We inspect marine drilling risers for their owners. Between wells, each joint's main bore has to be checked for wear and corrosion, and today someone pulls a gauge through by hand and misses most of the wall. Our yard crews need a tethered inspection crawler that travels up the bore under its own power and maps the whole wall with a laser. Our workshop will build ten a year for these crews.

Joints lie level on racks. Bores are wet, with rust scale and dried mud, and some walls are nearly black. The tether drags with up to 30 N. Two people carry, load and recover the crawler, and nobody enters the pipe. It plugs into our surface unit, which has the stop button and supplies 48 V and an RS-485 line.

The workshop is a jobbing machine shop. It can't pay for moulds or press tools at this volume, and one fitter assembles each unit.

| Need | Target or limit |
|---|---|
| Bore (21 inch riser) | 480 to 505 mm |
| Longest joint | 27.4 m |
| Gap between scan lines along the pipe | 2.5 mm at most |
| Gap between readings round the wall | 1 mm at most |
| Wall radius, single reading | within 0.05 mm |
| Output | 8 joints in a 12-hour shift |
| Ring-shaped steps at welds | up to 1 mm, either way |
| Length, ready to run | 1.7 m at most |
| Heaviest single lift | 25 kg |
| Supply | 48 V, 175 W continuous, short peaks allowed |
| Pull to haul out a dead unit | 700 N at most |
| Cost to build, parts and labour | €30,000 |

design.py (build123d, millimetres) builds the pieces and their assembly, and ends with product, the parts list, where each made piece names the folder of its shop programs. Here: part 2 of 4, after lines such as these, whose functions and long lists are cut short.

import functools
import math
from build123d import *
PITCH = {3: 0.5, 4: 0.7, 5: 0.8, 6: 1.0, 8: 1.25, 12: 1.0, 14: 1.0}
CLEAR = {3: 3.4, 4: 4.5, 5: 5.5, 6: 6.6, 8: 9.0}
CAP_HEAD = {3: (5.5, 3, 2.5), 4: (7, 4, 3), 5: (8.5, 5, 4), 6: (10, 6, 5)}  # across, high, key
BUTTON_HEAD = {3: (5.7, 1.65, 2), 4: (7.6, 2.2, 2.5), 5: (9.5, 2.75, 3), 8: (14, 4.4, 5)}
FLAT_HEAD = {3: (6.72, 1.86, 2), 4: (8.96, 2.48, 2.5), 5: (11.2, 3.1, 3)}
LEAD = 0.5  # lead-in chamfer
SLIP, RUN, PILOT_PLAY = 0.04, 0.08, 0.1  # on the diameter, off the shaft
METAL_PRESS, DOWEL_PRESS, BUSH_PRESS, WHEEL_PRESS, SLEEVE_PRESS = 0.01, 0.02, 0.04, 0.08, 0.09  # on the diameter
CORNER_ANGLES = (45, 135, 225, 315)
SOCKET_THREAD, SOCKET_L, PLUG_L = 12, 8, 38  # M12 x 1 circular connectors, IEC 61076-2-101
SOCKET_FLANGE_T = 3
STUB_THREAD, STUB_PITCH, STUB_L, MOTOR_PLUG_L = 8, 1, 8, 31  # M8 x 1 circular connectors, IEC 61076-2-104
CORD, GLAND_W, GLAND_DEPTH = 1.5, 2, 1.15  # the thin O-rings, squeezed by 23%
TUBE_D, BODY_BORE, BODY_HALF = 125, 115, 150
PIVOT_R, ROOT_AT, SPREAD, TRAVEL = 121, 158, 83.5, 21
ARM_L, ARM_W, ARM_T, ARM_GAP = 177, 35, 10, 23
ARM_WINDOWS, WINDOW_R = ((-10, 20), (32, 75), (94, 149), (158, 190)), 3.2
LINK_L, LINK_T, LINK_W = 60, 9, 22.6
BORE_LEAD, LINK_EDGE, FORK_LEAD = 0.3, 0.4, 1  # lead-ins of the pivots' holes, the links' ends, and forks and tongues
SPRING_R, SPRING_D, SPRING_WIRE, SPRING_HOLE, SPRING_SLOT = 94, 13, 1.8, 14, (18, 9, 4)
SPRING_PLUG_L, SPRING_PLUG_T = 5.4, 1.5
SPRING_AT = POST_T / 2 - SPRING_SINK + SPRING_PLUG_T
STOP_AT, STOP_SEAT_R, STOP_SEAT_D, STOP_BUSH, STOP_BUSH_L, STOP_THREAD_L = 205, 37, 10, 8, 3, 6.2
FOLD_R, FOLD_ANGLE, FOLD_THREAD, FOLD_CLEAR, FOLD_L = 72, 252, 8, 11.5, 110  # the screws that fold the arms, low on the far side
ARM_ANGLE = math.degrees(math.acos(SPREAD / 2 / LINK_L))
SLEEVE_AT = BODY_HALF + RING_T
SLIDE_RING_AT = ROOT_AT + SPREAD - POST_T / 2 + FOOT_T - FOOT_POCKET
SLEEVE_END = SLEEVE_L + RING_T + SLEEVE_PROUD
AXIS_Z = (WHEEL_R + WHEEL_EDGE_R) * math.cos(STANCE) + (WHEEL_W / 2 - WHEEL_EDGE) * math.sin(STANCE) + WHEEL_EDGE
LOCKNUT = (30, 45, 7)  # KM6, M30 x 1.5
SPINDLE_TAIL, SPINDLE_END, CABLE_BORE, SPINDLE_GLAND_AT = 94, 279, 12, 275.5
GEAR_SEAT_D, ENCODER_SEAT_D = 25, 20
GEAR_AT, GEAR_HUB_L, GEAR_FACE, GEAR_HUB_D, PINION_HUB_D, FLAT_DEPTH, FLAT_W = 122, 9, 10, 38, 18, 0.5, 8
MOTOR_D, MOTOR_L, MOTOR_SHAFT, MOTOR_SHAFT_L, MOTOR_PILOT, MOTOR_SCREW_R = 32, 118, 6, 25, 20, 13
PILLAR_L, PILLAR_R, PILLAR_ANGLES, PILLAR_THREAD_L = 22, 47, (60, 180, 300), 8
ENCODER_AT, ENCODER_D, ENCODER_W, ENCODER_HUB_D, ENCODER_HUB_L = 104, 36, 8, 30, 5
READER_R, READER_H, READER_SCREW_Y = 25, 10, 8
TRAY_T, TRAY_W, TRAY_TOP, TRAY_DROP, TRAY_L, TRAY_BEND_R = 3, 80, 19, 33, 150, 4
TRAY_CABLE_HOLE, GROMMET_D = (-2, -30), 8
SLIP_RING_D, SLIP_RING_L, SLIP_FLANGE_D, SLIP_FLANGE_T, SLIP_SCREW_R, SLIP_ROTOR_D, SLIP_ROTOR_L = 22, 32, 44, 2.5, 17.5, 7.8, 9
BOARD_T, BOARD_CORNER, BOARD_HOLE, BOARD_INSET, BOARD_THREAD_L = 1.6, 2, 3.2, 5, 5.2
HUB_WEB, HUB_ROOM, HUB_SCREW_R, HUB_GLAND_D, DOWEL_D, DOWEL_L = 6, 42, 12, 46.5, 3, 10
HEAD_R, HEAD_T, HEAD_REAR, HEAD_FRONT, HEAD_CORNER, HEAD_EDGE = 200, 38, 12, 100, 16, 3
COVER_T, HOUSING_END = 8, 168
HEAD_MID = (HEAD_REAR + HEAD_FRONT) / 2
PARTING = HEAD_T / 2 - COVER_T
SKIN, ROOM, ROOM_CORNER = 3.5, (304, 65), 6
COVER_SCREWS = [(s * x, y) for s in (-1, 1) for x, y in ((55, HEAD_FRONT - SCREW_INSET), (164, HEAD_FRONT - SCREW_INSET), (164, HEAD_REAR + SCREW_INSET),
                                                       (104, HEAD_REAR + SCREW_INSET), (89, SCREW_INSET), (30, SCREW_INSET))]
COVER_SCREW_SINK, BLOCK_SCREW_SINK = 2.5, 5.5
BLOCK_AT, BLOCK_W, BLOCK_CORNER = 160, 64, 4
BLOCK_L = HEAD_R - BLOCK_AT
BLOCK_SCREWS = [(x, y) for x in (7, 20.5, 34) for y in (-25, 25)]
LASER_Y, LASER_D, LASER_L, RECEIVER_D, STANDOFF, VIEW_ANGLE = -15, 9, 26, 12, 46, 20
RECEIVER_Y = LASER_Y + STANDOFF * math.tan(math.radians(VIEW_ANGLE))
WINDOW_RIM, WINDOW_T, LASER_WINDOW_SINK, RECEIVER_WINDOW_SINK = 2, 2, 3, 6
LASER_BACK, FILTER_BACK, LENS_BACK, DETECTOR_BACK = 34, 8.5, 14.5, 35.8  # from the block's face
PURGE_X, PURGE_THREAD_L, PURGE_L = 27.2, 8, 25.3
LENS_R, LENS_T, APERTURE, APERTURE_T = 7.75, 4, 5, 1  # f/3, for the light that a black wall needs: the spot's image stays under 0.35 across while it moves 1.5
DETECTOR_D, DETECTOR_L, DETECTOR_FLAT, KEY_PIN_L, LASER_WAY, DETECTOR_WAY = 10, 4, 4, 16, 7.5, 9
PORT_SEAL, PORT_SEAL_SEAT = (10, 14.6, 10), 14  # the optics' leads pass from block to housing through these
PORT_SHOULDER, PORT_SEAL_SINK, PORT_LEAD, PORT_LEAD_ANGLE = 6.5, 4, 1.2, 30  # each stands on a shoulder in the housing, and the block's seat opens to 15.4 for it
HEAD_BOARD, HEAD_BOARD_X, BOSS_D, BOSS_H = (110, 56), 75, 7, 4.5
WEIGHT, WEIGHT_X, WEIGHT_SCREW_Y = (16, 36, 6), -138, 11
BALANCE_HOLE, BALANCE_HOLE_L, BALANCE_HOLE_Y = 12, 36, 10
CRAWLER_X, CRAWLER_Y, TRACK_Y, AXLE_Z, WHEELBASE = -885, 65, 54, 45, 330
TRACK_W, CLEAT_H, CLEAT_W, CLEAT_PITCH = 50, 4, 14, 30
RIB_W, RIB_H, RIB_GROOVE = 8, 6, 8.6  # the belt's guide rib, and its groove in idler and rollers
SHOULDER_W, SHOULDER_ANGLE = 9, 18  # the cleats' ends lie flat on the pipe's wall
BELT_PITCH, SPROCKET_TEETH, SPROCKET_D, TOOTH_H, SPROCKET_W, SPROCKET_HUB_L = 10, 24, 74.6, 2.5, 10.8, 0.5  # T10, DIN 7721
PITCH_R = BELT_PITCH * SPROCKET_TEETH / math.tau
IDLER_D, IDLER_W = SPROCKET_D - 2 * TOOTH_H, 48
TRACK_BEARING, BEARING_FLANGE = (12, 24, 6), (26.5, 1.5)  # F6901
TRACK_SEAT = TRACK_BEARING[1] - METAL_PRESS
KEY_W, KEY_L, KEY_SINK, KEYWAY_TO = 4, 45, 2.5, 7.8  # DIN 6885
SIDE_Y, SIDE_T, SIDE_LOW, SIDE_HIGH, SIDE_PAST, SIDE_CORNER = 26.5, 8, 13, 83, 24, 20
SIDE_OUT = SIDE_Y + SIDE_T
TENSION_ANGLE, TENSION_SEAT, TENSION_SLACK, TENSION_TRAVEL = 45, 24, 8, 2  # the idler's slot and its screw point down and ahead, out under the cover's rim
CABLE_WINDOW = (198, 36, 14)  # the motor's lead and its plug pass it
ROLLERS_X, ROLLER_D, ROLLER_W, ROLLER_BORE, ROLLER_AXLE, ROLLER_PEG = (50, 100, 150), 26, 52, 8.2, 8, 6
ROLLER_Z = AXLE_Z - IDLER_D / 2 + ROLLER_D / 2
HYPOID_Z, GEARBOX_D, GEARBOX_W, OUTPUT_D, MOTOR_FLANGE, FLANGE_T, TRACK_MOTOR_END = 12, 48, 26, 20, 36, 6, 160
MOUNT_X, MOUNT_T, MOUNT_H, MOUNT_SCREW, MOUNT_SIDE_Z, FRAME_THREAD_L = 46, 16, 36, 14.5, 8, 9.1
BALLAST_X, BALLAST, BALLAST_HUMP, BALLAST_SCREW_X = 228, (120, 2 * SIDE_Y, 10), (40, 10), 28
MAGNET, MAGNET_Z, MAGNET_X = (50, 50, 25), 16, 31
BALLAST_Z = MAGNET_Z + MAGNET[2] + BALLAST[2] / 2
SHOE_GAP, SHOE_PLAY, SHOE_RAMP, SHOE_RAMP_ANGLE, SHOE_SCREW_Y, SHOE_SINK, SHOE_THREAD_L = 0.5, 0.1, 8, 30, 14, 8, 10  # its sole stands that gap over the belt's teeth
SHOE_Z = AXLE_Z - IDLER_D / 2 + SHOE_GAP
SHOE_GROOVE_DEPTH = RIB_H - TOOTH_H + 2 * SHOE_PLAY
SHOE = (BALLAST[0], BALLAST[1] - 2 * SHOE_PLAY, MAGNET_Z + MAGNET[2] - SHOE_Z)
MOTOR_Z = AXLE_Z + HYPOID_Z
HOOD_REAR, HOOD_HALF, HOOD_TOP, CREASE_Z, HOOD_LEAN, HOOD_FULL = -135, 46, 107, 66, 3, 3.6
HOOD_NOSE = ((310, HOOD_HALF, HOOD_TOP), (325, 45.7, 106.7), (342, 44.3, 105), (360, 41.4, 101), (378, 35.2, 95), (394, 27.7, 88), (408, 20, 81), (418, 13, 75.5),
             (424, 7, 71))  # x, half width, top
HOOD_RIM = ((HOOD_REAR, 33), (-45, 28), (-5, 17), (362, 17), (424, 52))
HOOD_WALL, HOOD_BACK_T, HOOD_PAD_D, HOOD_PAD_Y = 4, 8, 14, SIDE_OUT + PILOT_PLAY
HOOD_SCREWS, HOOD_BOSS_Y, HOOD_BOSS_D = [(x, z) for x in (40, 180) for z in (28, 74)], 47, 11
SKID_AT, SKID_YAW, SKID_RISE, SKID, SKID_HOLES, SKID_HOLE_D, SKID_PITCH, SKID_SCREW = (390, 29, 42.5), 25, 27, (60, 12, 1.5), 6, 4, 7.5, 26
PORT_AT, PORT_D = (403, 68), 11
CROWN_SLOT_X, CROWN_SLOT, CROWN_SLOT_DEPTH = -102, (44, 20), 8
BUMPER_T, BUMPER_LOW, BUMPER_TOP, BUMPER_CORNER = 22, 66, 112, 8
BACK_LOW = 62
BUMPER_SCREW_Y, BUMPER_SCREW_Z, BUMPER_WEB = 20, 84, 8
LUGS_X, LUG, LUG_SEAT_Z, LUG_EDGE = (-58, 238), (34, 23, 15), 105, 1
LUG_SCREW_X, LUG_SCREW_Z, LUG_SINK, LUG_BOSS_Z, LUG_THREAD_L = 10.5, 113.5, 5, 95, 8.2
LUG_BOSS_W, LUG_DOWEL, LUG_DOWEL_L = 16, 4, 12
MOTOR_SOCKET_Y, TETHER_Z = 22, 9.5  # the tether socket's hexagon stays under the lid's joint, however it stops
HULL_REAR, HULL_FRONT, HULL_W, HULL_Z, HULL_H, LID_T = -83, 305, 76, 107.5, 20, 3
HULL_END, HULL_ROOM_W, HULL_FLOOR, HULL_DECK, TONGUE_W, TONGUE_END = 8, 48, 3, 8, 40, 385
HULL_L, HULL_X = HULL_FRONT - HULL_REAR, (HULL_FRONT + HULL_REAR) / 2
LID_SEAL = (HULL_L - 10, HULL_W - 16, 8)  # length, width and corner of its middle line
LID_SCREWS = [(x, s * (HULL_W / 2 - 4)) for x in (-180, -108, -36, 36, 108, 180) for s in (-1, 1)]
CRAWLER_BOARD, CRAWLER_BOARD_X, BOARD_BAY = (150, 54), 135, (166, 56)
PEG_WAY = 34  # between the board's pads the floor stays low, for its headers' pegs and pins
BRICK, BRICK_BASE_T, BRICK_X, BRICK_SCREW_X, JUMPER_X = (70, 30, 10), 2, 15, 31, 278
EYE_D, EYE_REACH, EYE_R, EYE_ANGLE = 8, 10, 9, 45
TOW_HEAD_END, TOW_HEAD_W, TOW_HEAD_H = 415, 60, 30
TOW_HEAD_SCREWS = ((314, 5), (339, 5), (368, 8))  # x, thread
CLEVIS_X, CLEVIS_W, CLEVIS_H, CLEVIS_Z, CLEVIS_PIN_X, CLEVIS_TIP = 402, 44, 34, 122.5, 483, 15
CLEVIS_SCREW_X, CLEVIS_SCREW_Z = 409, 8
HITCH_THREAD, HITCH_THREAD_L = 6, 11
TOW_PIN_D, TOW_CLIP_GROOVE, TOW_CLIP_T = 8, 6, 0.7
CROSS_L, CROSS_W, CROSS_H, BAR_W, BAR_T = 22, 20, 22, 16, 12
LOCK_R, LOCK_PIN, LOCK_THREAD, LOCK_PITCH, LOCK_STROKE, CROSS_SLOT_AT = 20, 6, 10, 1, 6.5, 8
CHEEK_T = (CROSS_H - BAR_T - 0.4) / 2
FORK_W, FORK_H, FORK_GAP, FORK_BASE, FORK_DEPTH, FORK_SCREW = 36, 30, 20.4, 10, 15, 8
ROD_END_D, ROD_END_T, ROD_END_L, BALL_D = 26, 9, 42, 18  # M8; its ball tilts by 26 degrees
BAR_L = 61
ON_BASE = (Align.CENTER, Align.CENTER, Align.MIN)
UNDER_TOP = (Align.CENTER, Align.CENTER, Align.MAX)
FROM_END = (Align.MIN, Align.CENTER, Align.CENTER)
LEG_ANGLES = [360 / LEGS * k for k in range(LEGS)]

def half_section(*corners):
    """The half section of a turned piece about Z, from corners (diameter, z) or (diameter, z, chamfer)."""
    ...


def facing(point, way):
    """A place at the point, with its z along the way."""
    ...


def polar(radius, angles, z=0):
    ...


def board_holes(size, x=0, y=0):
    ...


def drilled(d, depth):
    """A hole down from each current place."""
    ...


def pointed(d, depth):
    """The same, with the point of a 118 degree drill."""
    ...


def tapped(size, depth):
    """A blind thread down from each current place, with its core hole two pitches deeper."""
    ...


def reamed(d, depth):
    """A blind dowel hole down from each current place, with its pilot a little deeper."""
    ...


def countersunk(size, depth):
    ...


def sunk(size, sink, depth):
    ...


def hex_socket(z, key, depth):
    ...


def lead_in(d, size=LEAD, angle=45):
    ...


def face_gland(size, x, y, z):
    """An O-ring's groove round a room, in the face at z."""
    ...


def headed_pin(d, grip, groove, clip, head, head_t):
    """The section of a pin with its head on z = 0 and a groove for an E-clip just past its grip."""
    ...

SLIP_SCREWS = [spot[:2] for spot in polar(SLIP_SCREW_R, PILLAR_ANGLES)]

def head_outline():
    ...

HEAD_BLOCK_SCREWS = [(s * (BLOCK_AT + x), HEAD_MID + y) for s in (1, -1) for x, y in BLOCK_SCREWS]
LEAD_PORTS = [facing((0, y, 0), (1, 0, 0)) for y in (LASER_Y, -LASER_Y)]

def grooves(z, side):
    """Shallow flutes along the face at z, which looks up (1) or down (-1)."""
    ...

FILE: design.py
def make_head_cover():
    with BuildPart() as cover:
        extrude(head_outline(), COVER_T)
        chamfer(cover.faces().sort_by(Axis.Z)[-1].edges(), HEAD_EDGE)
        with BuildSketch():
            with Locations((0, HEAD_MID)):
                RectangleRounded(*ROOM, ROOM_CORNER)
        extrude(amount=COVER_T - SKIN, mode=Mode.SUBTRACT)
        grooves(COVER_T, 1)
        with Locations([(*spot, COVER_T) for spot in COVER_SCREWS]):
            sunk(3, COVER_SCREW_SINK, COVER_T)
        with Locations([(*spot, COVER_T) for spot in HEAD_BLOCK_SCREWS]):
            sunk(3, BLOCK_SCREW_SINK, COVER_T)
    return cover.part


LASER_PORT = facing((BLOCK_L, LASER_Y, 0), (1, 0, 0))
RECEIVER_PORT = Pos(BLOCK_L, RECEIVER_Y, 0) * Rot(0, 0, -VIEW_ANGLE) * Plane.YZ.location
PURGE_PORT = facing((PURGE_X, BLOCK_W / 2, 0), (0, 1, 0))
KEY_PIN = RECEIVER_PORT * facing((-DETECTOR_FLAT - DOWEL_D / 2, PARTING, DETECTOR_L / 2 - DETECTOR_BACK), (0, 1, 0))


def end_block():
    with BuildSketch() as plan:
        Rectangle(BLOCK_L, BLOCK_W, align=(Align.MIN, Align.CENTER))
        chamfer(plan.vertices().group_by(Axis.X)[-1], BLOCK_CORNER)
        fillet(plan.vertices().group_by(Axis.X)[0], BLOCK_CORNER)
        with Locations(BLOCK_SCREWS):
            Circle(CLEAR[3] / 2, mode=Mode.SUBTRACT)
    return plan.sketch


def make_optics_block():
    """The bench: the laser looks straight out, the receiver sees its spot on the wall at a slant. Each part goes in from the front, down to a shoulder,
    and is bonded there, the lens through the purge hole; a pin turns the detector's axis into the plane of the two bores."""
    laser = ((LASER_D + WINDOW_RIM, LASER_WINDOW_SINK), (LASER_D, LASER_BACK), (LASER_WAY, None))
    receiver = ((RECEIVER_D + WINDOW_RIM, RECEIVER_WINDOW_SINK), (RECEIVER_D, LENS_BACK), (DETECTOR_D, DETECTOR_BACK), (DETECTOR_WAY, None))
    with BuildPart() as block:
        extrude(end_block(), PARTING, both=True)
        for port, steps in ((LASER_PORT, laser), (RECEIVER_PORT, receiver)):
            with Locations(port):
                for d, depth in steps:
                    Hole(d / 2, depth)
        with Locations([port * Rot(180, 0, 0) for port in LEAD_PORTS]):
            drilled(PORT_SEAL_SEAT, PORT_SEAL_SINK)
            lead_in(PORT_SEAL_SEAT, PORT_LEAD, PORT_LEAD_ANGLE)
        with Locations(KEY_PIN):
            reamed(DOWEL_D - DOWEL_PRESS, KEY_PIN_L)
        with Locations(PURGE_PORT):
            tapped(3, PURGE_THREAD_L)
            drilled(3 - PITCH[3], PURGE_L)
    return block.part


STOP_RING_L = LENS_BACK - FILTER_BACK - LENS_T + LENS_R - math.sqrt(LENS_R ** 2 - (DETECTOR_D / 2) ** 2)


def make_lens_stop():
    """It rests on the lens's rim, carries the filter, and lets only the middle of the lens see the spot."""
    with BuildPart() as stop:
        revolve(half_section((DETECTOR_D, 0), (RECEIVER_D - SLIP, 0, BORE_LEAD), (RECEIVER_D - SLIP, STOP_RING_L, BORE_LEAD), (APERTURE, STOP_RING_L),
                             (APERTURE, STOP_RING_L - APERTURE_T), (DETECTOR_D, STOP_RING_L - APERTURE_T)), Axis.Z)
    return stop.part


def make_balance_block():
    """Drilled from its hidden face, to weigh what the optics do."""
    with BuildPart() as block:
        extrude(end_block(), PARTING, both=True)
        with Locations([facing((0, y, 0), (-1, 0, 0)) for y in (-BALANCE_HOLE_Y, BALANCE_HOLE_Y)]):
            drilled(BALANCE_HOLE, BALANCE_HOLE_L)
    return block.part


def make_counterweight():
    with BuildPart() as weight:
        Box(*WEIGHT, align=ON_BASE)
        with Locations((0, -WEIGHT_SCREW_Y), (0, WEIGHT_SCREW_Y)):
            Hole(CLEAR[3] / 2)
    return weight.part


# ---- Tow link
def make_tail_fork():
    """About its pin, which lies along z; its base is toward -x."""
    with BuildPart() as fork:
        with BuildSketch() as side:
            with Locations((-FORK_DEPTH - FORK_BASE, 0)):
                Rectangle(FORK_DEPTH + FORK_BASE + CROSS_H / 2, FORK_H, align=(Align.MIN, Align.CENTER))
            fillet(side.vertices().group_by(Axis.X)[-1], CROSS_H / 2)
            Circle(TOW_PIN_D / 2, mode=Mode.SUBTRACT)
        extrude(amount=FORK_W / 2, both=True)
        with Locations((-FORK_DEPTH, 0, 0)):
            Box(2 * FORK_H, FORK_H, FORK_GAP, align=FROM_END, mode=Mode.SUBTRACT)
        with Locations([facing((-FORK_DEPTH, y, 0), (1, 0, 0)) for y in (-FORK_SCREW, FORK_SCREW)]):
            drilled(6, FORK_BASE)
    return fork.part


def make_tow_cross():
    """A knuckle with the pitch pin along y and the yaw pin along z. Its upper cheek carries the plunger that locks the bar straight."""
    reach = CROSS_L + LOCK_R
    with BuildPart() as cross:
        with BuildSketch(Plane.XZ):
            Circle(CROSS_H / 2)
            Rectangle(reach + CROSS_W / 2, CROSS_H, align=(Align.MIN, Align.CENTER))
            Circle(TOW_PIN_D / 2, mode=Mode.SUBTRACT)
            with Locations((CROSS_SLOT_AT, 0)):
                RectangleRounded(2 * reach, CROSS_H - 2 * CHEEK_T, 5.2, align=(Align.MIN, Align.CENTER), mode=Mode.SUBTRACT)
        extrude(amount=CROSS_W / 2, both=True)
        with BuildSketch():
            SlotCenterToCenter(2 * reach, CROSS_W)
            with Locations((CROSS_L, 0)):
                Circle(TOW_PIN_D / 2, mode=Mode.SUBTRACT)
        extrude(amount=CROSS_H, both=True, mode=Mode.INTERSECT)
        with Locations((reach, 0, CROSS_H / 2)):
            drilled(LOCK_THREAD, CHEEK_T)
    return cross.part


def make_tow_bar():
    with BuildPart() as bar:
        with BuildSketch():
            Circle(BAR_W / 2)
            Rectangle(BAR_L, BAR_W, align=(Align.MIN, Align.CENTER))
            Circle(TOW_PIN_D / 2, mode=Mode.SUBTRACT)
        extrude(amount=BAR_T / 2, both=True)
        with Locations((LOCK_R, 0, BAR_T / 2)):
            Hole(LOCK_PIN / 2)
            lead_in(LOCK_PIN)
        with Locations(facing((BAR_L, 0, 0), (1, 0, 0))):
            tapped(8, 20)
    return bar.part


def make_clevis():
    """About its pin, which lies along z."""
    root = CLEVIS_X - CLEVIS_PIN_X
    with BuildPart() as clevis:
        with BuildSketch() as side:
            with Locations((root, 0)):
                Rectangle(CLEVIS_TIP - root, CLEVIS_H, align=(Align.MIN, Align.CENTER))
            fillet(side.vertices().group_by(Axis.X)[-1], CROSS_H / 2)
            Circle(HITCH_THREAD / 2, mode=Mode.SUBTRACT)
        extrude(amount=CLEVIS_W / 2, both=True)
        with Locations((0, 0, CLEVIS_W / 2)):
            drilled(TOW_PIN_D, CLEVIS_W / 2)
        with BuildSketch(Plane.XZ):
            with Locations((root + 2 * FORK_DEPTH, 0)):
                RectangleRounded(-2 * root, FORK_GAP, 6, align=(Align.MIN, Align.CENTER))
        extrude(amount=CLEVIS_H, both=True, mode=Mode.SUBTRACT)
        with Locations([facing((CLEVIS_SCREW_X - CLEVIS_PIN_X, y, s * CLEVIS_W / 2), (0, 0, s)) for y in (-CLEVIS_SCREW_Z, CLEVIS_SCREW_Z) for s in (-1, 1)]):
            tapped(5, 10)
    return clevis.part


# ---- Crawler frame; x as on the crawler, z from the hull's underside
HULL_BOSSES = board_holes(CRAWLER_BOARD, CRAWLER_BOARD_X)
BRICK_SCREWS = [(BRICK_X + x, 0) for x in (-BRICK_SCREW_X, BRICK_SCREW_X)]


def make_hull():
    """Only the sealed sockets pass its walls; every screw hole is blind. Each track unit hangs on two dowels while its screws are started."""
    rear, front, wall_t = HULL_REAR + HULL_END, HULL_FRONT - HULL_END, (HULL_W - HULL_ROOM_W) / 2
    pads = HULL_BOSSES[0][0], HULL_BOSSES[-1][0]
    bays = ((rear, BRICK_X - BRICK[0] / 2 - 1, HULL_ROOM_W), (pads[0] + BOSS_D / 2, pads[1] - BOSS_D / 2, BOARD_BAY[1]), (pads[1] + BOSS_D / 2, front, HULL_ROOM_W),
            (pads[0] - BOSS_D, front, PEG_WAY))
    with BuildPart() as hull:
        with BuildSketch() as plan:
            with Locations((HULL_X, 0)):
                Rectangle(HULL_L, HULL_W)
            with Locations((TONGUE_END - 50, 0)):
                RectangleRounded(100, TONGUE_W - 0.1, ROOM_CORNER)
            fillet([v for v in plan.vertices() if abs(v.X - HULL_FRONT) < 0.1 and abs(v.Y) < TONGUE_W / 2], WINDOW_R)
        extrude(amount=HULL_H)
        with BuildSketch(Plane.XY.offset(HULL_DECK)):
            with Locations((HULL_X, 0)):
                RectangleRounded(front - rear, HULL_ROOM_W, ROOM_CORNER)
            with Locations((CRAWLER_BOARD_X, 0)):
                RectangleRounded(*BOARD_BAY, ROOM_CORNER)
        extrude(amount=HULL_H, mode=Mode.SUBTRACT)
        with BuildSketch(Plane.XY.offset(HULL_FLOOR)):  # between them stay the board's four pads and a seat that cools the converter
            for start, end, width in bays:
                with Locations(((start + end) / 2, 0)):
                    RectangleRounded(end - start, width, ROOM_CORNER)
        extrude(amount=HULL_H, mode=Mode.SUBTRACT)
        face_gland(LID_SEAL, HULL_X, 0, HULL_H)
        with Locations([(*spot, HULL_DECK) for spot in HULL_BOSSES + BRICK_SCREWS]):
            tapped(3, BOARD_THREAD_L)
        with Locations([(HULL_X + x, y, HULL_H) for x, y in LID_SCREWS]):
            tapped(3, 9)
        for s in (-1, 1):
            wall = lambda x, z, y=HULL_W / 2: facing((x, s * y, z), (0, s, 0))
            with Locations([wall(x + s * LUG_SCREW_X, LUG_SCREW_Z - HULL_Z) for x in LUGS_X]):
                tapped(5, LUG_THREAD_L)
            with Locations([wall(x, LUG_SCREW_Z - HULL_Z) for x in LUGS_X]):
                reamed(LUG_DOWEL - DOWEL_PRESS, LUG_DOWEL_L / 2)
            with Locations(facing((HULL_REAR, s * MOTOR_SOCKET_Y, HULL_H / 2), (-1, 0, 0))):
                drilled(STUB_THREAD, wall_t)
                pointed(STUB_THREAD - STUB_PITCH, wall_t + 2 * STUB_PITCH)
            for x, size in TOW_HEAD_SCREWS:
                with Locations(wall(x, HULL_H / 2, TONGUE_W / 2)):
                    tapped(size, 12.5)
        with Locations(facing((HULL_REAR, 0, TETHER_Z), (-1, 0, 0)), facing((JUMPER_X, HULL_W / 2, HULL_H / 2), (0, 1, 0))):
            drilled(SOCKET_THREAD, wall_t + 1)
    return hull.part


def make_hull_lid():
    """The tether's aramid cord ends in a bridle on the eyes at its rear corners, so that the plug bears no pull and all three coupling nuts stay free from above."""
    ears = [Pos(-HULL_L / 2, side * HULL_W / 2) * Rot(0, 0, 180 - side * EYE_ANGLE) for side in (-1, 1)]
    with BuildPart() as lid:
        with BuildSketch():
            Rectangle(HULL_L, HULL_W)
            with Locations(ears):
                SlotCenterToCenter(2 * EYE_REACH, 2 * EYE_R)
            with Locations([ear * Pos(EYE_REACH, 0) for ear in ears]):
                Circle(EYE_D / 2, mode=Mode.SUBTRACT)
        extrude(amount=LID_T)
        with Locations([(*spot, LID_T) for spot in LID_SCREWS]):
            countersunk(3, LID_T)
    return lid.part


def make_tow_head():
    """It straddles the hull's tongue, and takes the clevis between its cheeks."""
    start = HULL_FRONT + WINDOW_R + 0.3
    with BuildPart() as head:
        with Locations((start, 0, 0)):
            Box(TOW_HEAD_END - start, TOW_HEAD_W, TOW_HEAD_H, align=(Align.MIN, Align.CENTER, Align.MIN))
        with BuildSketch():
            with Locations((TONGUE_END + 0.5, 0)):
                RectangleRounded(120, TONGUE_W, ROOM_CORNER, align=(Align.MAX, Align.CENTER))
        extrude(amount=HULL_H, mode=Mode.SUBTRACT)
        with BuildSketch():
            with Locations((CLEVIS_X - ROOM_CORNER, 0)):
                RectangleRounded(60, CLEVIS_W + 0.05, ROOM_CORNER, align=(Align.MIN, Align.CENTER))
        extrude(amount=TOW_HEAD_H, mode=Mode.SUBTRACT)
        for x, size in TOW_HEAD_SCREWS:
            with Locations(facing((x, 0, HULL_H / 2), (0, 1, 0))):
                Hole(CLEAR[size] / 2)
        with Locations([facing((CLEVIS_SCREW_X, 0, CLEVIS_Z - HULL_Z + z), (0, 1, 0)) for z in (-CLEVIS_SCREW_Z, CLEVIS_SCREW_Z)]):
            Hole(CLEAR[5] / 2)
    return head.part


LUG_BACK = HULL_W / 2 - TRACK_Y


def make_lug():
    """About the middle of its seat on the track cover; its back, toward -y, is screwed to the hull."""
    with BuildPart() as lug:
        with BuildSketch(Plane.YZ):
            with Locations((LUG_BACK, 0)):
                Rectangle(LUG[1], LUG[2], align=Align.MIN)
        extrude(amount=LUG[0] / 2, both=True)
        chamfer(lug.faces().sort_by(Axis.Z)[-1].edges(), LUG_EDGE)
        with Locations(facing((0, LUG_BACK, LUG_SCREW_Z - LUG_SEAT_Z), (0, -1, 0))):  # for the hull's dowel
            drilled(LUG_DOWEL + 0.2, LUG_DOWEL_L / 2 + 1)
            lead_in(LUG_DOWEL + 0.2)
        with Locations((-LUG_SCREW_X, 0, LUG[2])):
            sunk(5, LUG_SINK, LUG[2])
        with Locations(facing((LUG_SCREW_X, LUG_BACK + LUG[1], LUG_SCREW_Z - LUG_SEAT_Z), (0, 1, 0))):
            sunk(5, LUG_SINK, LUG[1])
    return lug.part


# ---- Track units; x from the drive axle, y from the track's middle, z from the floor
def hood_section(x, half, top, low=0):
    """Across the track cover at x: a full crown over the crease, and a skirt that leans in below it."""
    turns = [math.pi * k / 16 for k in (0, 0.4, 1.5, 3, 5, 8, 11, 13, 14.5, 15.6, 16)]
    crown = [Vector(x, half * math.copysign(abs(math.cos(t)) ** (2 / HOOD_FULL), math.cos(t)),
                    CREASE_Z + (top - CREASE_Z) * round(math.sin(t), 9) ** (2 / HOOD_FULL)) for t in turns]
    foot = half - (CREASE_Z - low) * math.tan(math.radians(HOOD_LEAN)) * min(1, half / 30)
    corners = [crown[-1], Vector(x, -foot, low), Vector(x, foot, low), crown[0]]
    spacing = [-9, -7.6, -5.9, -4.3, -2.6, 0, 2.6, 4.3, 5.9, 7.6, 9]
    return Face(Wire([Edge.make_spline(crown, parameters=spacing), *(Edge.make_line(a, b) for a, b in zip(corners, corners[1:]))]))


def skid_place(side):
    """On the nose's flank, with x up the skid and z outward."""
    x, y, z = SKID_AT
    yaw, rise = math.radians(SKID_YAW), math.radians(SKID_RISE)
    along = (math.cos(yaw) * math.cos(rise), -side * math.sin(yaw) * math.cos(rise), math.sin(rise))
    return Plane((x, side * y, z), x_dir=along, z_dir=(math.sin(yaw), side * math.cos(yaw), 0))


@functools.cache
def hood_skin():
    with BuildPart() as skin:
        loft([hood_section(*row) for row in HOOD_NOSE])
        extrude(hood_section(*HOOD_NOSE[0]), HOOD_NOSE[0][0] - HOOD_REAR, dir=(-1, 0, 0))
        for side in (-1, 1):
            with BuildSketch(skid_place(side)):
                RectangleRounded(SKID[0] + 1, SKID[1] + 1, 3)
            extrude(amount=-8, taper=-3)
            with Locations([facing((x, side * HOOD_BOSS_Y, z), (0, side, 0)) for x, z in HOOD_SCREWS]):
                Cone(HOOD_BOSS_D / 2 + 1, HOOD_BOSS_D / 2, 6, align=UNDER_TOP)
    return skin.part


@functools.cache
def hood_room(stock=0):
    """What the core leaves free, less the pads that the lugs and the side plates are screwed to, the latter with stock for milling."""
    rows = [(x, half - HOOD_WALL * (1 + k * k / 120), top - HOOD_WALL * (1 + k * k / 240)) for k, (x, half, top) in enumerate(HOOD_NOSE[:-1])]
    with BuildPart() as room:
        loft([hood_section(*row, low=-10) for row in rows])
        extrude(hood_section(*rows[0], low=-10), rows[0][0] - HOOD_REAR + 10, dir=(-1, 0, 0))
        with Locations((HOOD_REAR - 10, 0, BACK_LOW)):
            Box(HOOD_BACK_T + 10, 2 * HOOD_HALF, HOOD_TOP, align=(Align.MIN, Align.CENTER, Align.MIN), mode=Mode.SUBTRACT)
        with Locations([facing((x, side * (HOOD_PAD_Y - stock), z), (0, -side, 0)) for x, z in HOOD_SCREWS for side in (-1, 1)]):
            Cone(HOOD_PAD_D / 2 + 1, HOOD_PAD_D / 2 - 1 - stock / 5, 10 + stock, align=UNDER_TOP, mode=Mode.SUBTRACT)
        with BuildSketch(Plane.XY.offset(LUG_BOSS_Z)):
            with Locations([(x, 0) for x in LUGS_X]):
                RectangleRounded(LUG[0], LUG_BOSS_W, 5)
        extrude(amount=10, mode=Mode.SUBTRACT)
    return room.part


def under_rim():
    """The side view of all that lies below the cover's rim."""
    (x0, z0), (x1, z1) = HOOD_RIM[0], HOOD_RIM[-1]
    return Face(Wire.make_polygon([(x, 0, z) for x, z in ((x0 - 20, z0), *HOOD_RIM, (x1 + 20, z1), (x1 + 20, -20), (x0 - 20, -20))]))

def make_track_cover():
    with BuildPart() as cover:
        add(hood_skin())
        add(hood_room(), mode=Mode.SUBTRACT)
        extrude(under_rim(), 2 * HOOD_HALF, both=True, mode=Mode.SUBTRACT)
        with Locations([(x, 0, LUG_SEAT_Z) for x in LUGS_X]):
            Box(LUG[0] + 0.4, 2 * HOOD_HALF, 10, align=ON_BASE, mode=Mode.SUBTRACT)
        with Locations([(x + dx, 0, LUG_SEAT_Z) for x in LUGS_X for dx in (-LUG_SCREW_X, LUG_SCREW_X)]):
            drilled(5, 12)
        with BuildSketch(Plane.XY.offset(HOOD_TOP - CROWN_SLOT_DEPTH)):  # the motor's lead and its plug pass it
            with Locations((CROWN_SLOT_X, 0)):
                SlotOverall(*CROWN_SLOT)
        extrude(amount=2 * CROWN_SLOT_DEPTH, mode=Mode.SUBTRACT)
        with Locations([facing((x, 0, z), (0, 1, 0)) for x, z in HOOD_SCREWS]):
            Hole(CLEAR[5] / 2)
        with Locations(facing((PORT_AT[0], 0, PORT_AT[1]), (0, 1, 0))):
            Hole(PORT_D / 2)
        with Locations([skid_place(side).location * Pos(x, 0) for side in (-1, 1) for x in (-SKID_SCREW, SKID_SCREW)]):
            drilled(3, 10)
        with Locations([facing((HOOD_REAR, y, BUMPER_SCREW_Z), (-1, 0, 0)) for y in (-BUMPER_SCREW_Y, BUMPER_SCREW_Y)]):
            drilled(4, HOOD_BACK_T)
    return cover.part


def make_bumper():
    with BuildPart() as bumper:
        with BuildSketch(Plane.YZ):
            with Locations((0, (BUMPER_LOW + BUMPER_TOP) / 2)):
                RectangleRounded(2 * HOOD_HALF, BUMPER_TOP - BUMPER_LOW, BUMPER_CORNER)
        extrude(amount=-BUMPER_T)
        chamfer(bumper.faces().sort_by(Axis.X)[0].edges(), 2)
        with Locations([facing((-BUMPER_T, y, BUMPER_SCREW_Z), (-1, 0, 0)) for y in (-BUMPER_SCREW_Y, BUMPER_SCREW_Y)]):
            drilled(8.5, BUMPER_T - BUMPER_WEB)
            drilled(CLEAR[4], BUMPER_T)
    return bumper.part


def make_skid():
    with BuildPart() as skid:
        with BuildSketch():
            RectangleRounded(*SKID[:2], 2.5)
            with GridLocations(SKID_PITCH, 0, SKID_HOLES, 1):
                Circle(SKID_HOLE_D / 2, mode=Mode.SUBTRACT)
            with GridLocations(2 * SKID_SCREW, 0, 2, 1):
                Circle(CLEAR[3] / 2, mode=Mode.SUBTRACT)
        extrude(amount=SKID[2])
    return skid.part


FRAME_SCREWS = [(MOUNT_X + MOUNT_T / 2, MOTOR_Z + z) for z in (-MOUNT_SIDE_Z, MOUNT_SIDE_Z)] + [(BALLAST_X + x, BALLAST_Z) for x in (-BALLAST_SCREW_X, BALLAST_SCREW_X)]
MOUNT_SCREWS = [(a * MOUNT_SCREW, b * MOUNT_SCREW) for a in (-1, 1) for b in (-1, 1)]
SHOE_SCREWS = [(0, y) for y in (-SHOE_SCREW_Y, SHOE_SCREW_Y)]
TENSION_SLOT = Pos(WHEELBASE, AXLE_Z) * Rot(0, 0, -TENSION_ANGLE)
TENSION_HEAD = facing((TENSION_SEAT, 0, 0), (1, 0, 0))


def make_side_plate():
    """Drawn flat: its y is the height over the floor."""
    with BuildPart() as plate:
        with BuildSketch() as outline:
            with Locations((-SIDE_PAST, SIDE_LOW)):
                Rectangle(WHEELBASE + 2 * SIDE_PAST, SIDE_HIGH - SIDE_LOW, align=Align.MIN)
            fillet(outline.vertices(), SIDE_CORNER)
            with Locations((0, AXLE_Z)):
                Circle(TRACK_SEAT / 2, mode=Mode.SUBTRACT)
            with Locations(TENSION_SLOT * Pos((TENSION_TRAVEL - TENSION_SLACK) / 2, 0)):
                SlotCenterToCenter(TENSION_SLACK + TENSION_TRAVEL, TRACK_BEARING[0] + 0.1, mode=Mode.SUBTRACT)
            with Locations(TENSION_SLOT * Pos(TENSION_SEAT, 0)):
                Rectangle(SIDE_PAST, SIDE_HIGH, align=(Align.MIN, Align.CENTER), mode=Mode.SUBTRACT)
            with Locations((CABLE_WINDOW[0], MOTOR_Z + 2)):
                SlotOverall(*CABLE_WINDOW[1:], mode=Mode.SUBTRACT)
            for spots, d in ((FRAME_SCREWS, CLEAR[4]), (HOOD_SCREWS, 5), ([(x, ROLLER_Z) for x in ROLLERS_X], ROLLER_PEG)):
                with Locations(spots):
                    Circle(d / 2, mode=Mode.SUBTRACT)
        extrude(amount=SIDE_T / 2, both=True)
        with Locations(TENSION_SLOT * TENSION_HEAD):
            drilled(CLEAR[4], TENSION_SEAT)
    return plate.part


def make_motor_mount():
    """About the motor's axis, z."""
    with BuildPart() as mount:
        Box(2 * SIDE_Y, MOUNT_H, MOUNT_T, align=ON_BASE)
        Hole((MOTOR_D + 0.2) / 2)
        with Locations(MOUNT_SCREWS):
            Hole(CLEAR[3] / 2)
        with Locations([facing((s * SIDE_Y, y, MOUNT_T / 2), (s, 0, 0)) for s in (-1, 1) for y in (-MOUNT_SIDE_Z, MOUNT_SIDE_Z)]):
            tapped(4, FRAME_THREAD_L)
    return mount.part


def make_ballast():
    """It spaces the side plates, and is the yoke of the two magnets that give the track its grip: thickest where their flux crosses."""
    with BuildPart() as ballast:
        Box(*BALLAST)
        with Locations((0, 0, BALLAST[2] / 2)):
            Box(BALLAST_HUMP[0], BALLAST[1], BALLAST_HUMP[1], align=ON_BASE)
        with Locations([facing((x, s * SIDE_Y, 0), (0, s, 0)) for s in (-1, 1) for x in (-BALLAST_SCREW_X, BALLAST_SCREW_X)]):
            tapped(4, FRAME_THREAD_L)
        with Locations((-MAGNET_X, 0), (MAGNET_X, 0)):
            Hole(5 / 2)
        with Locations([facing((*spot, -BALLAST[2] / 2), (0, 0, -1)) for spot in SHOE_SCREWS]):
            tapped(4, SHOE_THREAD_L)
    return ballast.part


def make_wear_shoe():
    """It shuts the magnets in between the side plates, and bears the belt where a bead or scale lifts it. Its sole lies on z = 0."""
    length, width, height = SHOE
    with BuildPart() as shoe:
        with BuildSketch(Plane.XZ):
            rise = SHOE_RAMP * math.tan(math.radians(SHOE_RAMP_ANGLE))
            half = [(length / 2 - SHOE_RAMP, 0), (length / 2, rise), (length / 2, height)]
            Polygon(*half, *[(-x, z) for x, z in half[::-1]], align=None)
        extrude(amount=width / 2, both=True)
        with Locations((-MAGNET_X, 0, height), (MAGNET_X, 0, height)):
            Box(MAGNET[0] + 4 * SHOE_PLAY, width, MAGNET[2] + SHOE_PLAY, align=UNDER_TOP, mode=Mode.SUBTRACT)
        Box(length, RIB_GROOVE, SHOE_GROOVE_DEPTH, align=ON_BASE, mode=Mode.SUBTRACT)
        with Locations([facing((*spot, 0), (0, 0, -1)) for spot in SHOE_SCREWS]):
            sunk(4, SHOE_SINK, height)
    return shoe.part


def make_drive_shaft():
    d = TRACK_BEARING[0] - SLIP / 2
    with BuildPart() as shaft:
        revolve(half_section((0, -SIDE_OUT + 1), (d, -SIDE_OUT + 1, LEAD), (d, SIDE_OUT - 1, LEAD), (0, SIDE_OUT - 1)), Axis.Z)
        with BuildSketch(Plane.YZ.offset(TRACK_BEARING[0] / 2 - KEY_SINK)):
            SlotOverall(KEY_L, KEY_W, rotation=90)
        extrude(amount=KEY_W, mode=Mode.SUBTRACT)
    return shaft.part


def keyed_bore():
    """For a 12 mm shaft with a DIN 6885 key toward +x."""
    with BuildSketch() as bore:
        Circle(TRACK_BEARING[0] / 2)
        Rectangle(KEYWAY_TO, KEY_W, align=(Align.MIN, Align.CENTER))
    return bore.sketch


def make_sprocket():
    root = SPROCKET_D / 2 - TOOTH_H - 0.1
    with BuildPart() as sprocket:
        with BuildSketch():
            Circle(SPROCKET_D / 2)
            with BuildSketch(mode=Mode.PRIVATE) as gap:
                Polygon((root, -2), (root + 4, -3.5), (root + 4, 3.5), (root, 2), align=None)
                fillet(gap.vertices().group_by(Axis.X)[0], 1.6)
            with PolarLocations(0, SPROCKET_TEETH):
                add(gap.sketch, mode=Mode.SUBTRACT)
        extrude(amount=SPROCKET_W)
        Cylinder(OUTPUT_D / 2 - 0.5, SPROCKET_W + SPROCKET_HUB_L, align=ON_BASE)
        extrude(keyed_bore(), 2 * SPROCKET_W, mode=Mode.SUBTRACT)
    return sprocket.part


RIB_GROOVE_DEPTH = RIB_H - TOOTH_H + 0.5


def grooved_section(bore, outside, width):
    """Of a wheel that runs on the belt's teeth, with a groove for its guide rib."""
    half = [(outside - 2 * RIB_GROOVE_DEPTH, RIB_GROOVE / 2), (outside, RIB_GROOVE / 2), (outside, width / 2, LEAD), (bore, width / 2, LEAD)]
    return half_section(*half, *[(d, -z, *edge) for d, z, *edge in half[::-1]])


def make_idler():
    with BuildPart() as idler:
        revolve(grooved_section(TRACK_SEAT, IDLER_D, IDLER_W), Axis.Z)
    return idler.part


IDLER_SHOULDER = IDLER_W / 2 + BEARING_FLANGE[1] - TRACK_BEARING[2]


def make_idler_axle():
    d = TRACK_BEARING[0] - SLIP / 2
    end = [(d + 3, IDLER_SHOULDER), (d, IDLER_SHOULDER), (d, SIDE_OUT, LEAD), (0, SIDE_OUT)]
    with BuildPart() as axle:
        revolve(half_section(*end, *[(dia, -z, *edge) for dia, z, *edge in end[::-1]]), Axis.Z)
        with Locations([facing((0, 0, s * (SIDE_Y + SIDE_T / 2)), (1, 0, 0)) for s in (-1, 1)]):
            Hole(4 / 2)
    return axle.part


def make_roller():
    with BuildPart() as roller:
        revolve(grooved_section(ROLLER_BORE, ROLLER_D, ROLLER_W), Axis.Z)
    return roller.part


def make_roller_axle():
    shoulder = SIDE_Y - PILOT_PLAY
    end = [(ROLLER_AXLE, shoulder), (ROLLER_PEG - SLIP, shoulder), (ROLLER_PEG - SLIP, SIDE_OUT - 1, LEAD), (0, SIDE_OUT - 1)]
    with BuildPart() as axle:
        revolve(half_section(*end, *[(d, -z, *edge) for d, z, *edge in end[::-1]]), Axis.Z)
    return axle.part


# ---- Bought parts, modelled simply
@functools.cache
def make_screw(name):
    """ISO 4762, 7380, 10642 and 4026, by a name such as ISO4762 M4x12."""
    standard, size = name.split(" M")
    d, length = map(int, size.split("x"))
    across, high, key = {"ISO4762": CAP_HEAD, "ISO7380": BUTTON_HEAD, "ISO10642": FLAT_HEAD, "ISO4026": {d: (d, d, d / 2)}}[standard][d]
    head = {"ISO4762": [(d, 0), (across, 0), (across, high, high / 10), (0, high)],
            "ISO7380": [(d, 0), (across, 0), (across, 0.15 * high), (0.88 * across, 0.42 * high), (0.66 * across, 0.78 * high), (0.42 * across, high), (0, high)],
            "ISO10642": [(d, -high), (across, 0), (0, 0)], "ISO4026": [(d, 0), (0, 0)]}[standard]
    with BuildPart() as screw:
        revolve(half_section((0, -length), (d, -length, d / 10), *head), Axis.Z)
        hex_socket(head[-1][1], key, 0.55 * high)
    return screw.part


def make_ring(bore, outside, length, start=0):
    """A bush, a seal, a spacer or a bearing's ring; with no bore, a dowel or a window."""
    with BuildPart() as ring:
        with Locations((0, 0, start)):
            Cylinder(outside / 2, length, align=ON_BASE)
        if bore:
            Hole(bore / 2)
    return ring.part


def make_inner_ring(size):
    return make_ring(size[0], size[0] + 0.3 * (size[1] - size[0]), size[2])


def make_outer_ring(size, flange=None):
    """With its balls and seals, which stand back from the faces."""
    bore, outside, width = size
    inner, lip = bore + 0.3 * (outside - bore) + 0.1, outside - 0.3 * (outside - bore)
    rim = [(flange[0], 0), (flange[0], flange[1]), (outside, flange[1])] if flange else [(outside, 0)]
    with BuildPart() as ring:
        revolve(half_section((inner, 0.3), (lip, 0.3), (lip, 0), *rim, (outside, width), (lip, width), (lip, width - 0.3), (inner, width - 0.3)), Axis.Z)
    return ring.part


def make_e_clip(groove, outside, thickness):
    with BuildPart() as clip:
        with BuildSketch():
            Circle(outside / 2)
            Circle(groove / 2, mode=Mode.SUBTRACT)
            Rectangle(outside, 0.85 * groove, align=(Align.MIN, Align.CENTER), mode=Mode.SUBTRACT)
        extrude(amount=thickness)
    return clip.part


def make_o_ring(bore, cord):
    with BuildPart() as ring:
        Torus((bore + cord) / 2, cord / 2)
    return ring.part


def make_face_seal(size):
    """An O-ring, as it lies in a groove round a room."""
    with BuildPart() as seal:
        with BuildLine():
            FilletPolyline(*[(a * size[0] / 2, b * size[1] / 2) for a, b in ((1, 1), (-1, 1), (-1, -1), (1, -1))], radius=size[2], close=True)
        with BuildSketch(Plane.YZ):
            with Locations((size[1] / 2, 0)):
                Circle(CORD / 2)
        sweep()
    return seal.part


def make_spring_plug():
    """Its flange lies under z = 0; the spring's last coils are screwed on its shank, whose round thread is left plain."""
    shank = SPRING_D - 2 * SPRING_WIRE
    with BuildPart() as plug:
        revolve(half_section((4, -SPRING_PLUG_T), (SPRING_D, -SPRING_PLUG_T, LEAD), (SPRING_D, 0), (shank, 0), (shank, SPRING_PLUG_L, LEAD), (4, SPRING_PLUG_L)), Axis.Z)
    return plug.part


def make_magnet():
    """Its north pole looks along z. The hole is countersunk in both poles, so that either may face the belt."""
    with BuildPart() as magnet:
        Box(*MAGNET)
        with Locations([facing((0, 0, pole * MAGNET[2] / 2), (0, 0, pole)) for pole in (-1, 1)]):
            countersunk(5, MAGNET[2] / 2)
    return magnet.part


def make_detector():
    """A can with a flat toward -x, square to its sensing axis."""
    with BuildPart() as detector:
        Cylinder((DETECTOR_D - SLIP) / 2, DETECTOR_L, align=ON_BASE)
        with Locations((SLIP / 2 - DETECTOR_FLAT, 0)):
            Box(DETECTOR_D, DETECTOR_D, 3 * DETECTOR_L, align=(Align.MAX, Align.CENTER, Align.CENTER), mode=Mode.SUBTRACT)
    return detector.part


def make_plunger_body():
    """An index plunger with a rest position; its thread points to -z."""
    with BuildPart() as body:
        with BuildSketch():
            RegularPolygon(6, 6, major_radius=False)
        extrude(amount=4)
        revolve(half_section((0, 0.2 - CHEEK_T), (LOCK_THREAD, 0.2 - CHEEK_T, LEAD), (LOCK_THREAD, 16), (0, 16)), Axis.Z)
        Hole(LOCK_PIN / 2)
    return body.part


def make_plunger_pin():
    """Drawn back, in its rest position."""
    pin, knob = LOCK_PIN - SLIP, 16 + LOCK_STROKE
    with BuildPart() as plunger:
        revolve(half_section((0, 0.2 - CHEEK_T), (pin, 0.2 - CHEEK_T, LEAD), (pin, knob), (12, knob), (12, knob + 4), (20, knob + 7), (20, knob + 11, 1), (0, knob + 11)), Axis.Z)
    return plunger.part


def make_grommet():
    """Pushed in from -z, barb first."""
    barb, lip, way = GROMMET_D + 1, GROMMET_D + 3, GROMMET_D - 4
    with BuildPart() as grommet:
        revolve(half_section((way, 2), (GROMMET_D - 1, 2), (barb, 0), (GROMMET_D, 0), (GROMMET_D, -TRAY_T), (lip, -TRAY_T), (lip, -TRAY_T - 1.5, LEAD), (way, -TRAY_T - 1.5)), Axis.Z)
    return grommet.part


def make_locknut():
    with BuildPart() as nut:
        revolve(half_section((LOCKNUT[0], 0), (LOCKNUT[1], 0, LEAD), (LOCKNUT[1], LOCKNUT[2], 3), (LOCKNUT[0], LOCKNUT[2])), Axis.Z)
        with PolarLocations(LOCKNUT[1] / 2, 4):
            Box(4, 5, 3 * LOCKNUT[2], mode=Mode.SUBTRACT)
    return nut.part


def make_pillar():
    """Hexagon spacer, M4 male and female; it stands on z = 0."""
    with BuildPart() as pillar:
        with BuildSketch():
            RegularPolygon(3.5, 6, major_radius=False)
        extrude(amount=PILLAR_L)
        Cylinder(2, 6, align=UNDER_TOP)
        with Locations((0, 0, PILLAR_L)):
            drilled(4, 10)
    return pillar.part


def make_spindle_motor():
    """Planetary gearhead and motor; the mounting face is z = 0."""
    with BuildPart() as motor:
        revolve(half_section((0, -MOTOR_L), (MOTOR_D - 2, -MOTOR_L, 1), (MOTOR_D - 2, -40), (MOTOR_D, -40, LEAD), (MOTOR_D, 0, LEAD), (MOTOR_PILOT - SLIP, 0),
                             (MOTOR_PILOT - SLIP, 2), (MOTOR_SHAFT + 0.1, 2), (MOTOR_SHAFT + 0.1, -15), (0, -15)), Axis.Z)
        with Locations(polar(MOTOR_SCREW_R, CORNER_ANGLES)):
            drilled(3, 6)
    return motor.part


def make_spindle_motor_shaft():
    with BuildPart() as shaft:
        revolve(half_section((0, -14.9), (MOTOR_SHAFT - SLIP / 2, -14.9), (MOTOR_SHAFT - SLIP / 2, MOTOR_SHAFT_L, LEAD), (0, MOTOR_SHAFT_L)), Axis.Z)
        with Locations((0, MOTOR_SHAFT / 2 - FLAT_DEPTH, 7)):
            Box(MOTOR_SHAFT, 2, MOTOR_SHAFT_L, align=(Align.CENTER, Align.MIN, Align.MIN), mode=Mode.SUBTRACT)
    return shaft.part


def make_encoder_ring():
    """A magnetic band on a hub, with a set screw toward +y."""
    with BuildPart() as ring:
        revolve(half_section((ENCODER_SEAT_D, 0), (ENCODER_HUB_D, 0), (ENCODER_HUB_D, ENCODER_HUB_L), (ENCODER_D, ENCODER_HUB_L), (ENCODER_D, ENCODER_W),
                             (ENCODER_SEAT_D, ENCODER_W)), Axis.Z)
        with Locations(facing((0, ENCODER_HUB_D / 2, ENCODER_HUB_L / 2), (0, 1, 0))):
            drilled(3, ENCODER_HUB_D / 2)
    return ring.part


def make_read_head():
    with BuildPart() as reader:
        Box(2 * (READER_R - ENCODER_D / 2 - 0.5), 24, READER_H, align=UNDER_TOP)
        with Locations((0, -READER_SCREW_Y), (0, READER_SCREW_Y)):
            Hole(CLEAR[3] / 2)
    return reader.part


def make_slip_ring_stator():
    with BuildPart() as stator:
        revolve(half_section((0, -SLIP_RING_L), (SLIP_RING_D, -SLIP_RING_L, 1), (SLIP_RING_D, -SLIP_FLANGE_T), (SLIP_FLANGE_D, -SLIP_FLANGE_T), (SLIP_FLANGE_D, 0),
                             (CABLE_BORE + 0.1, 0), (CABLE_BORE + 0.1, -25), (0, -25)), Axis.Z)
        with Locations(SLIP_SCREWS):
            Hole(CLEAR[3] / 2)
    return stator.part


def make_slip_ring_rotor():
    with BuildPart() as rotor:
        revolve(half_section((0, -24.9), (CABLE_BORE - SLIP, -24.9), (CABLE_BORE - SLIP, 0), (SLIP_ROTOR_D, 0), (SLIP_ROTOR_D, SLIP_ROTOR_L, LEAD), (0, SLIP_ROTOR_L)), Axis.Z)
    return rotor.part


def make_lens():
    with BuildPart() as lens:
        Cylinder((RECEIVER_D - SLIP) / 2, LENS_T + 1, align=ON_BASE)
        with Locations((0, 0, LENS_T - LENS_R)):
            Sphere(LENS_R, mode=Mode.INTERSECT)
    return lens.part


def make_socket(coupling=SOCKET_THREAD, mount=SOCKET_THREAD, mount_l=SOCKET_L):
    """A panel socket: the thread that holds it points to -z, its coupling thread to +z."""
    end = SOCKET_FLANGE_T + STUB_L if coupling == STUB_THREAD else 12
    with BuildPart() as socket:
        with BuildSketch():
            RegularPolygon(max(coupling, mount) / 2 + 1, 6, major_radius=False)
        extrude(amount=SOCKET_FLANGE_T)
        revolve(half_section((0, -mount_l), (mount, -mount_l, LEAD), (mount, 0), (0, 0)), Axis.Z)
        revolve(half_section((0, 0), (coupling, 0), (coupling, end, LEAD), (coupling - 3, end), (coupling - 3, 4), (0, 4)), Axis.Z)
    return socket.part


def make_plug():
    """The jumper's moulded M12 plug, with its coupling nut; on the socket's origin."""
    with BuildPart() as plug:
        revolve(half_section((SOCKET_THREAD, 3), (15, 3, LEAD), (15, 15, LEAD), (13, 15), (13, 28), (9, PLUG_L), (0, PLUG_L), (0, 12), (SOCKET_THREAD, 12)), Axis.Z)
    return plug.part


def make_motor_plug():
    """A moulded M8 plug with its coupling nut; on the foot of the stub that it is screwed to."""
    with BuildPart() as plug:
        revolve(half_section((STUB_THREAD, 2), (10, 2, LEAD), (10, 13, LEAD), (9, 13), (9, 23), (6, MOTOR_PLUG_L), (0, MOTOR_PLUG_L), (0, STUB_L), (STUB_THREAD, STUB_L)), Axis.Z)
    return plug.part


def make_converter():
    with BuildPart() as brick:
        Box(BRICK[0], BRICK[1], BRICK_BASE_T, align=ON_BASE)
        Box(2 * BRICK_SCREW_X - 8, BRICK[1], BRICK[2], align=ON_BASE)
        with Locations((-BRICK_SCREW_X, 0), (BRICK_SCREW_X, 0)):
            Hole(CLEAR[3] / 2)
    return brick.part


def make_clevis_pin(grip):
    with BuildPart() as pin:
        revolve(headed_pin(TOW_PIN_D - RUN, grip, TOW_CLIP_GROOVE, TOW_CLIP_T, 12, 2.5), Axis.Z)
    return pin.part


def make_rod_end():
    """About its ball; the shank points to -x."""
    with BuildPart() as eye:
        Cylinder(ROD_END_D / 2, ROD_END_T)
        with Locations(facing((0, 0, 0), (1, 0, 0))):
            Cylinder(8 / 2, ROD_END_L, align=UNDER_TOP)
        Sphere(BALL_D / 2 + 0.03, mode=Mode.SUBTRACT)
    return eye.part


def make_rod_end_ball():
    with BuildPart() as ball:
        Sphere(BALL_D / 2)
        Cylinder(TOW_PIN_D / 2 + 1, FORK_GAP - 0.2)
        Hole(TOW_PIN_D / 2)
    return ball.part


def make_jam_nut():
    with BuildPart() as nut:
        with BuildSketch():
            RegularPolygon(13 / 2, 6, major_radius=False)
            Circle(8 / 2, mode=Mode.SUBTRACT)
        extrude(amount=4)
    return nut.part


def make_hitch_pin():
    """A shoulder pin with a lever. Its shoulder seats on the clevis's far cheek and its head stands clear, so that it doesn't pinch the fork."""
    d, seat = TOW_PIN_D - RUN, -(CLEVIS_W + FORK_GAP) / 2
    tip = seat - HITCH_THREAD_L
    with BuildPart() as pin:
        revolve(half_section((0, tip), (HITCH_THREAD, tip, 0.6), (HITCH_THREAD, seat), (d, seat), (d, 0.3), (14, 0.3), (14, 4), (18, 7), (18, 14, 2), (7, 14),
                             (7, 17, LEAD), (0, 17)), Axis.Z)
        with BuildSketch(Plane.XY.offset(7)):
            with Locations((14, 0)):
                SlotCenterToCenter(22, 7)
        extrude(amount=6)
    return pin.part


def make_track_motor():
    """Hypoid head, planetary stages and motor, about the output's axis, z; the motor lies along +x."""
    with BuildPart() as motor:
        with BuildSketch():
            Circle(GEARBOX_D / 2)
            with Locations((-10, HYPOID_Z)):
                RectangleRounded(MOUNT_X + 10, MOTOR_D, 3, align=(Align.MIN, Align.CENTER))
        extrude(amount=GEARBOX_W / 2, both=True)
        with Locations(Plane((MOUNT_X, HYPOID_Z, 0), x_dir=(0, 0, 1), z_dir=(1, 0, 0))):
            Box(MOTOR_FLANGE, MOTOR_FLANGE, FLANGE_T, align=UNDER_TOP)
            Cylinder(MOTOR_D / 2, TRACK_MOTOR_END - MOUNT_X, align=ON_BASE)
            Cylinder(STUB_THREAD / 2, TRACK_MOTOR_END + STUB_L - MOUNT_X, align=ON_BASE)
            with Locations(MOUNT_SCREWS):
                drilled(3, FLANGE_T)
        Hole((OUTPUT_D + 0.1) / 2)
    return motor.part


def make_track_motor_output():
    with BuildPart() as output:
        Cylinder(OUTPUT_D / 2, GEARBOX_W + 1)
        extrude(keyed_bore(), GEARBOX_W, both=True, mode=Mode.SUBTRACT)
    return output.part


def make_key():
    with BuildPart() as key:
        with BuildSketch(Plane.YZ):
            SlotOverall(KEY_L, KEY_W, rotation=90)
        extrude(amount=KEY_W)
    return key.part


def track_places(step):
    """Along the belt's pitch line, each with its x outward, starting at the back of the sprocket."""
    wrap, places = math.pi * PITCH_R, []
    for k in range(round((WHEELBASE + wrap) / step)):
        s = k * step - wrap / 2
        turn, run = (180 + math.degrees(k * step / PITCH_R), 0) if s < 0 else (270 + math.degrees(max(s - WHEELBASE, 0) / PITCH_R), min(s, WHEELBASE))
        places.append(Pos(run, 0) * Rot(0, 0, turn))
    return places + [Pos(WHEELBASE, 0) * Rot(0, 0, 180) * place for place in places]


def make_track():
    """T10 belt with a guide rib and a cleated rubber back, about the sprocket's axis, z."""
    inside, back, slope = SPROCKET_D / 2, AXLE_Z - CLEAT_H, math.tan(math.radians(SHOULDER_ANGLE))
    with BuildPart() as crown:
        with BuildSketch():
            with Locations((WHEELBASE / 2, 0)):
                SlotCenterToCenter(WHEELBASE, 2 * (AXLE_Z + (TRACK_W / 2 - SHOULDER_W) * slope))
        extrude(amount=TRACK_W / 2 + 1, both=True, taper=SHOULDER_ANGLE)
    with BuildPart() as track:
        with BuildSketch():
            with Locations((WHEELBASE / 2, 0)):
                SlotCenterToCenter(WHEELBASE, 2 * back)
                SlotCenterToCenter(WHEELBASE, 2 * inside, mode=Mode.SUBTRACT)
            with Locations(track_places(CLEAT_PITCH)):
                Polygon((back - 1, -CLEAT_W / 2 - 1), (AXLE_Z, -CLEAT_W / 2 + 1), (AXLE_Z, CLEAT_W / 2 - 1), (back - 1, CLEAT_W / 2 + 1), align=None)
            with Locations(track_places(BELT_PITCH)):
                Polygon((inside - TOOTH_H, -1.1), (inside + 0.5, -2.6), (inside + 0.5, 2.6), (inside - TOOTH_H, 1.1), align=None)
        extrude(amount=TRACK_W / 2, both=True)
        add(crown.part, mode=Mode.INTERSECT)
        with BuildSketch():
            with Locations((WHEELBASE / 2, 0)):
                SlotCenterToCenter(WHEELBASE, 2 * inside + 1)
                SlotCenterToCenter(WHEELBASE, 2 * (inside - RIB_H), mode=Mode.SUBTRACT)
        extrude(amount=RIB_W / 2, both=True)
    return track.part


# ---- Places
CRAWLER = Pos(CRAWLER_X, CRAWLER_Y, 0)
HULL = CRAWLER * Pos(0, 0, HULL_Z)
PODS = [CRAWLER * Pos(0, side * TRACK_Y, 0) for side in (-1, 1)]  # right, left
SIDEWAYS = Rot(90, 0, 0)  # y up, z across
AXLES = [pod * Pos(0, 0, AXLE_Z) * SIDEWAYS for pod in PODS]
IDLERS = [axle * Pos(WHEELBASE, 0) for axle in AXLES]
ROLLERS = [pod * Pos(x, 0, ROLLER_Z) * SIDEWAYS for pod in PODS for x in ROLLERS_X]
MOUNTS = [pod * Plane((MOUNT_X, 0, MOTOR_Z), x_dir=(0, 1, 0), z_dir=(1, 0, 0)).location for pod in PODS]
MAGNETS = [pod * Pos(BALLAST_X + x, 0, MAGNET_Z + MAGNET[2] / 2) for pod in PODS for x in (-MAGNET_X, MAGNET_X)]
SHOES = [pod * Pos(BALLAST_X, 0, SHOE_Z) for pod in PODS]
SIDE_PLATES = [pod * Pos(0, side * (SIDE_Y + SIDE_T / 2)) * SIDEWAYS for pod in PODS for side in (-1, 1)]
TENSION_SCREWS = [plate * TENSION_SLOT * TENSION_HEAD for plate in SIDE_PLATES]
MOTOR_SOCKETS = [HULL * facing((HULL_REAR, side * MOTOR_SOCKET_Y, HULL_H / 2), (-1, 0, 0)) for side in (-1, 1)]
MOTOR_PLUGS = [mount * Pos(0, 0, TRACK_MOTOR_END - MOUNT_X) for mount in MOUNTS] + [socket * Pos(0, 0, SOCKET_FLANGE_T) for socket in MOTOR_SOCKETS]
LUGS = [pod * Pos(x, 0, LUG_SEAT_Z) * Rot(0, 0, turn) for pod, turn in zip(PODS, (180, 0)) for x in LUGS_X]
SKIDS = [pod * skid_place(side).location for pod in PODS for side in (-1, 1)]
FLIP = Rot(180, 0, 0)
UP = lambda z: Pos(0, 0, z)
FRONT, REAR = ENDS = [Plane((0, 0, AXIS_Z), x_dir=(0, 0, 1), z_dir=(way, 0, 0)).location for way in (1, -1)]  # x up, z outward
SPOKES = [end * Rot(0, 0, angle) for end in ENDS for angle in LEG_ANGLES]
BULKHEADS = [FRONT * UP(BODY_HALF), REAR * UP(BODY_HALF) * Rot(0, 0, -2 * FOLD_ANGLE)]
FOLDS = [bulkhead * Pos(*polar(FOLD_R, [FOLD_ANGLE], SLIDE_RING_AT - BODY_HALF)) for bulkhead in BULKHEADS]  # at the screws' tips
SLEEVE_MOUTHS = [end * UP(SLEEVE_AT) * mouth for end in ENDS for mouth in (Pos(), UP(SLEEVE_END) * FLIP)]
ARM_POSTS = [spoke * Pos(PIVOT_R, 0, ROOT_AT) for spoke in SPOKES]
LINK_POSTS = [post * Pos(0, 0, SPREAD) * FLIP for post in ARM_POSTS]
SPRING_ENDS = [post * Pos(SPRING_R - PIVOT_R, 0, SPRING_AT) for post in ARM_POSTS + LINK_POSTS]
ARMS = [post * Rot(0, ARM_ANGLE - 90, 0) for post in ARM_POSTS]
ROOTS = [arm * SIDEWAYS for arm in ARMS]
KNEES = [arm * Pos(LINK_L, 0, 0) * Rot(0, -2 * ARM_ANGLE, 0) * SIDEWAYS for arm in ARMS]
HEELS = [knee * Pos(LINK_L, 0) for knee in KNEES]
WHEELS = [root * Pos(ARM_L, 0) for root in ROOTS]
STOPS = [end * facing((-STOP_SEAT_R, 0, STOP_AT), (-1, 0, 0)) for end in ENDS]
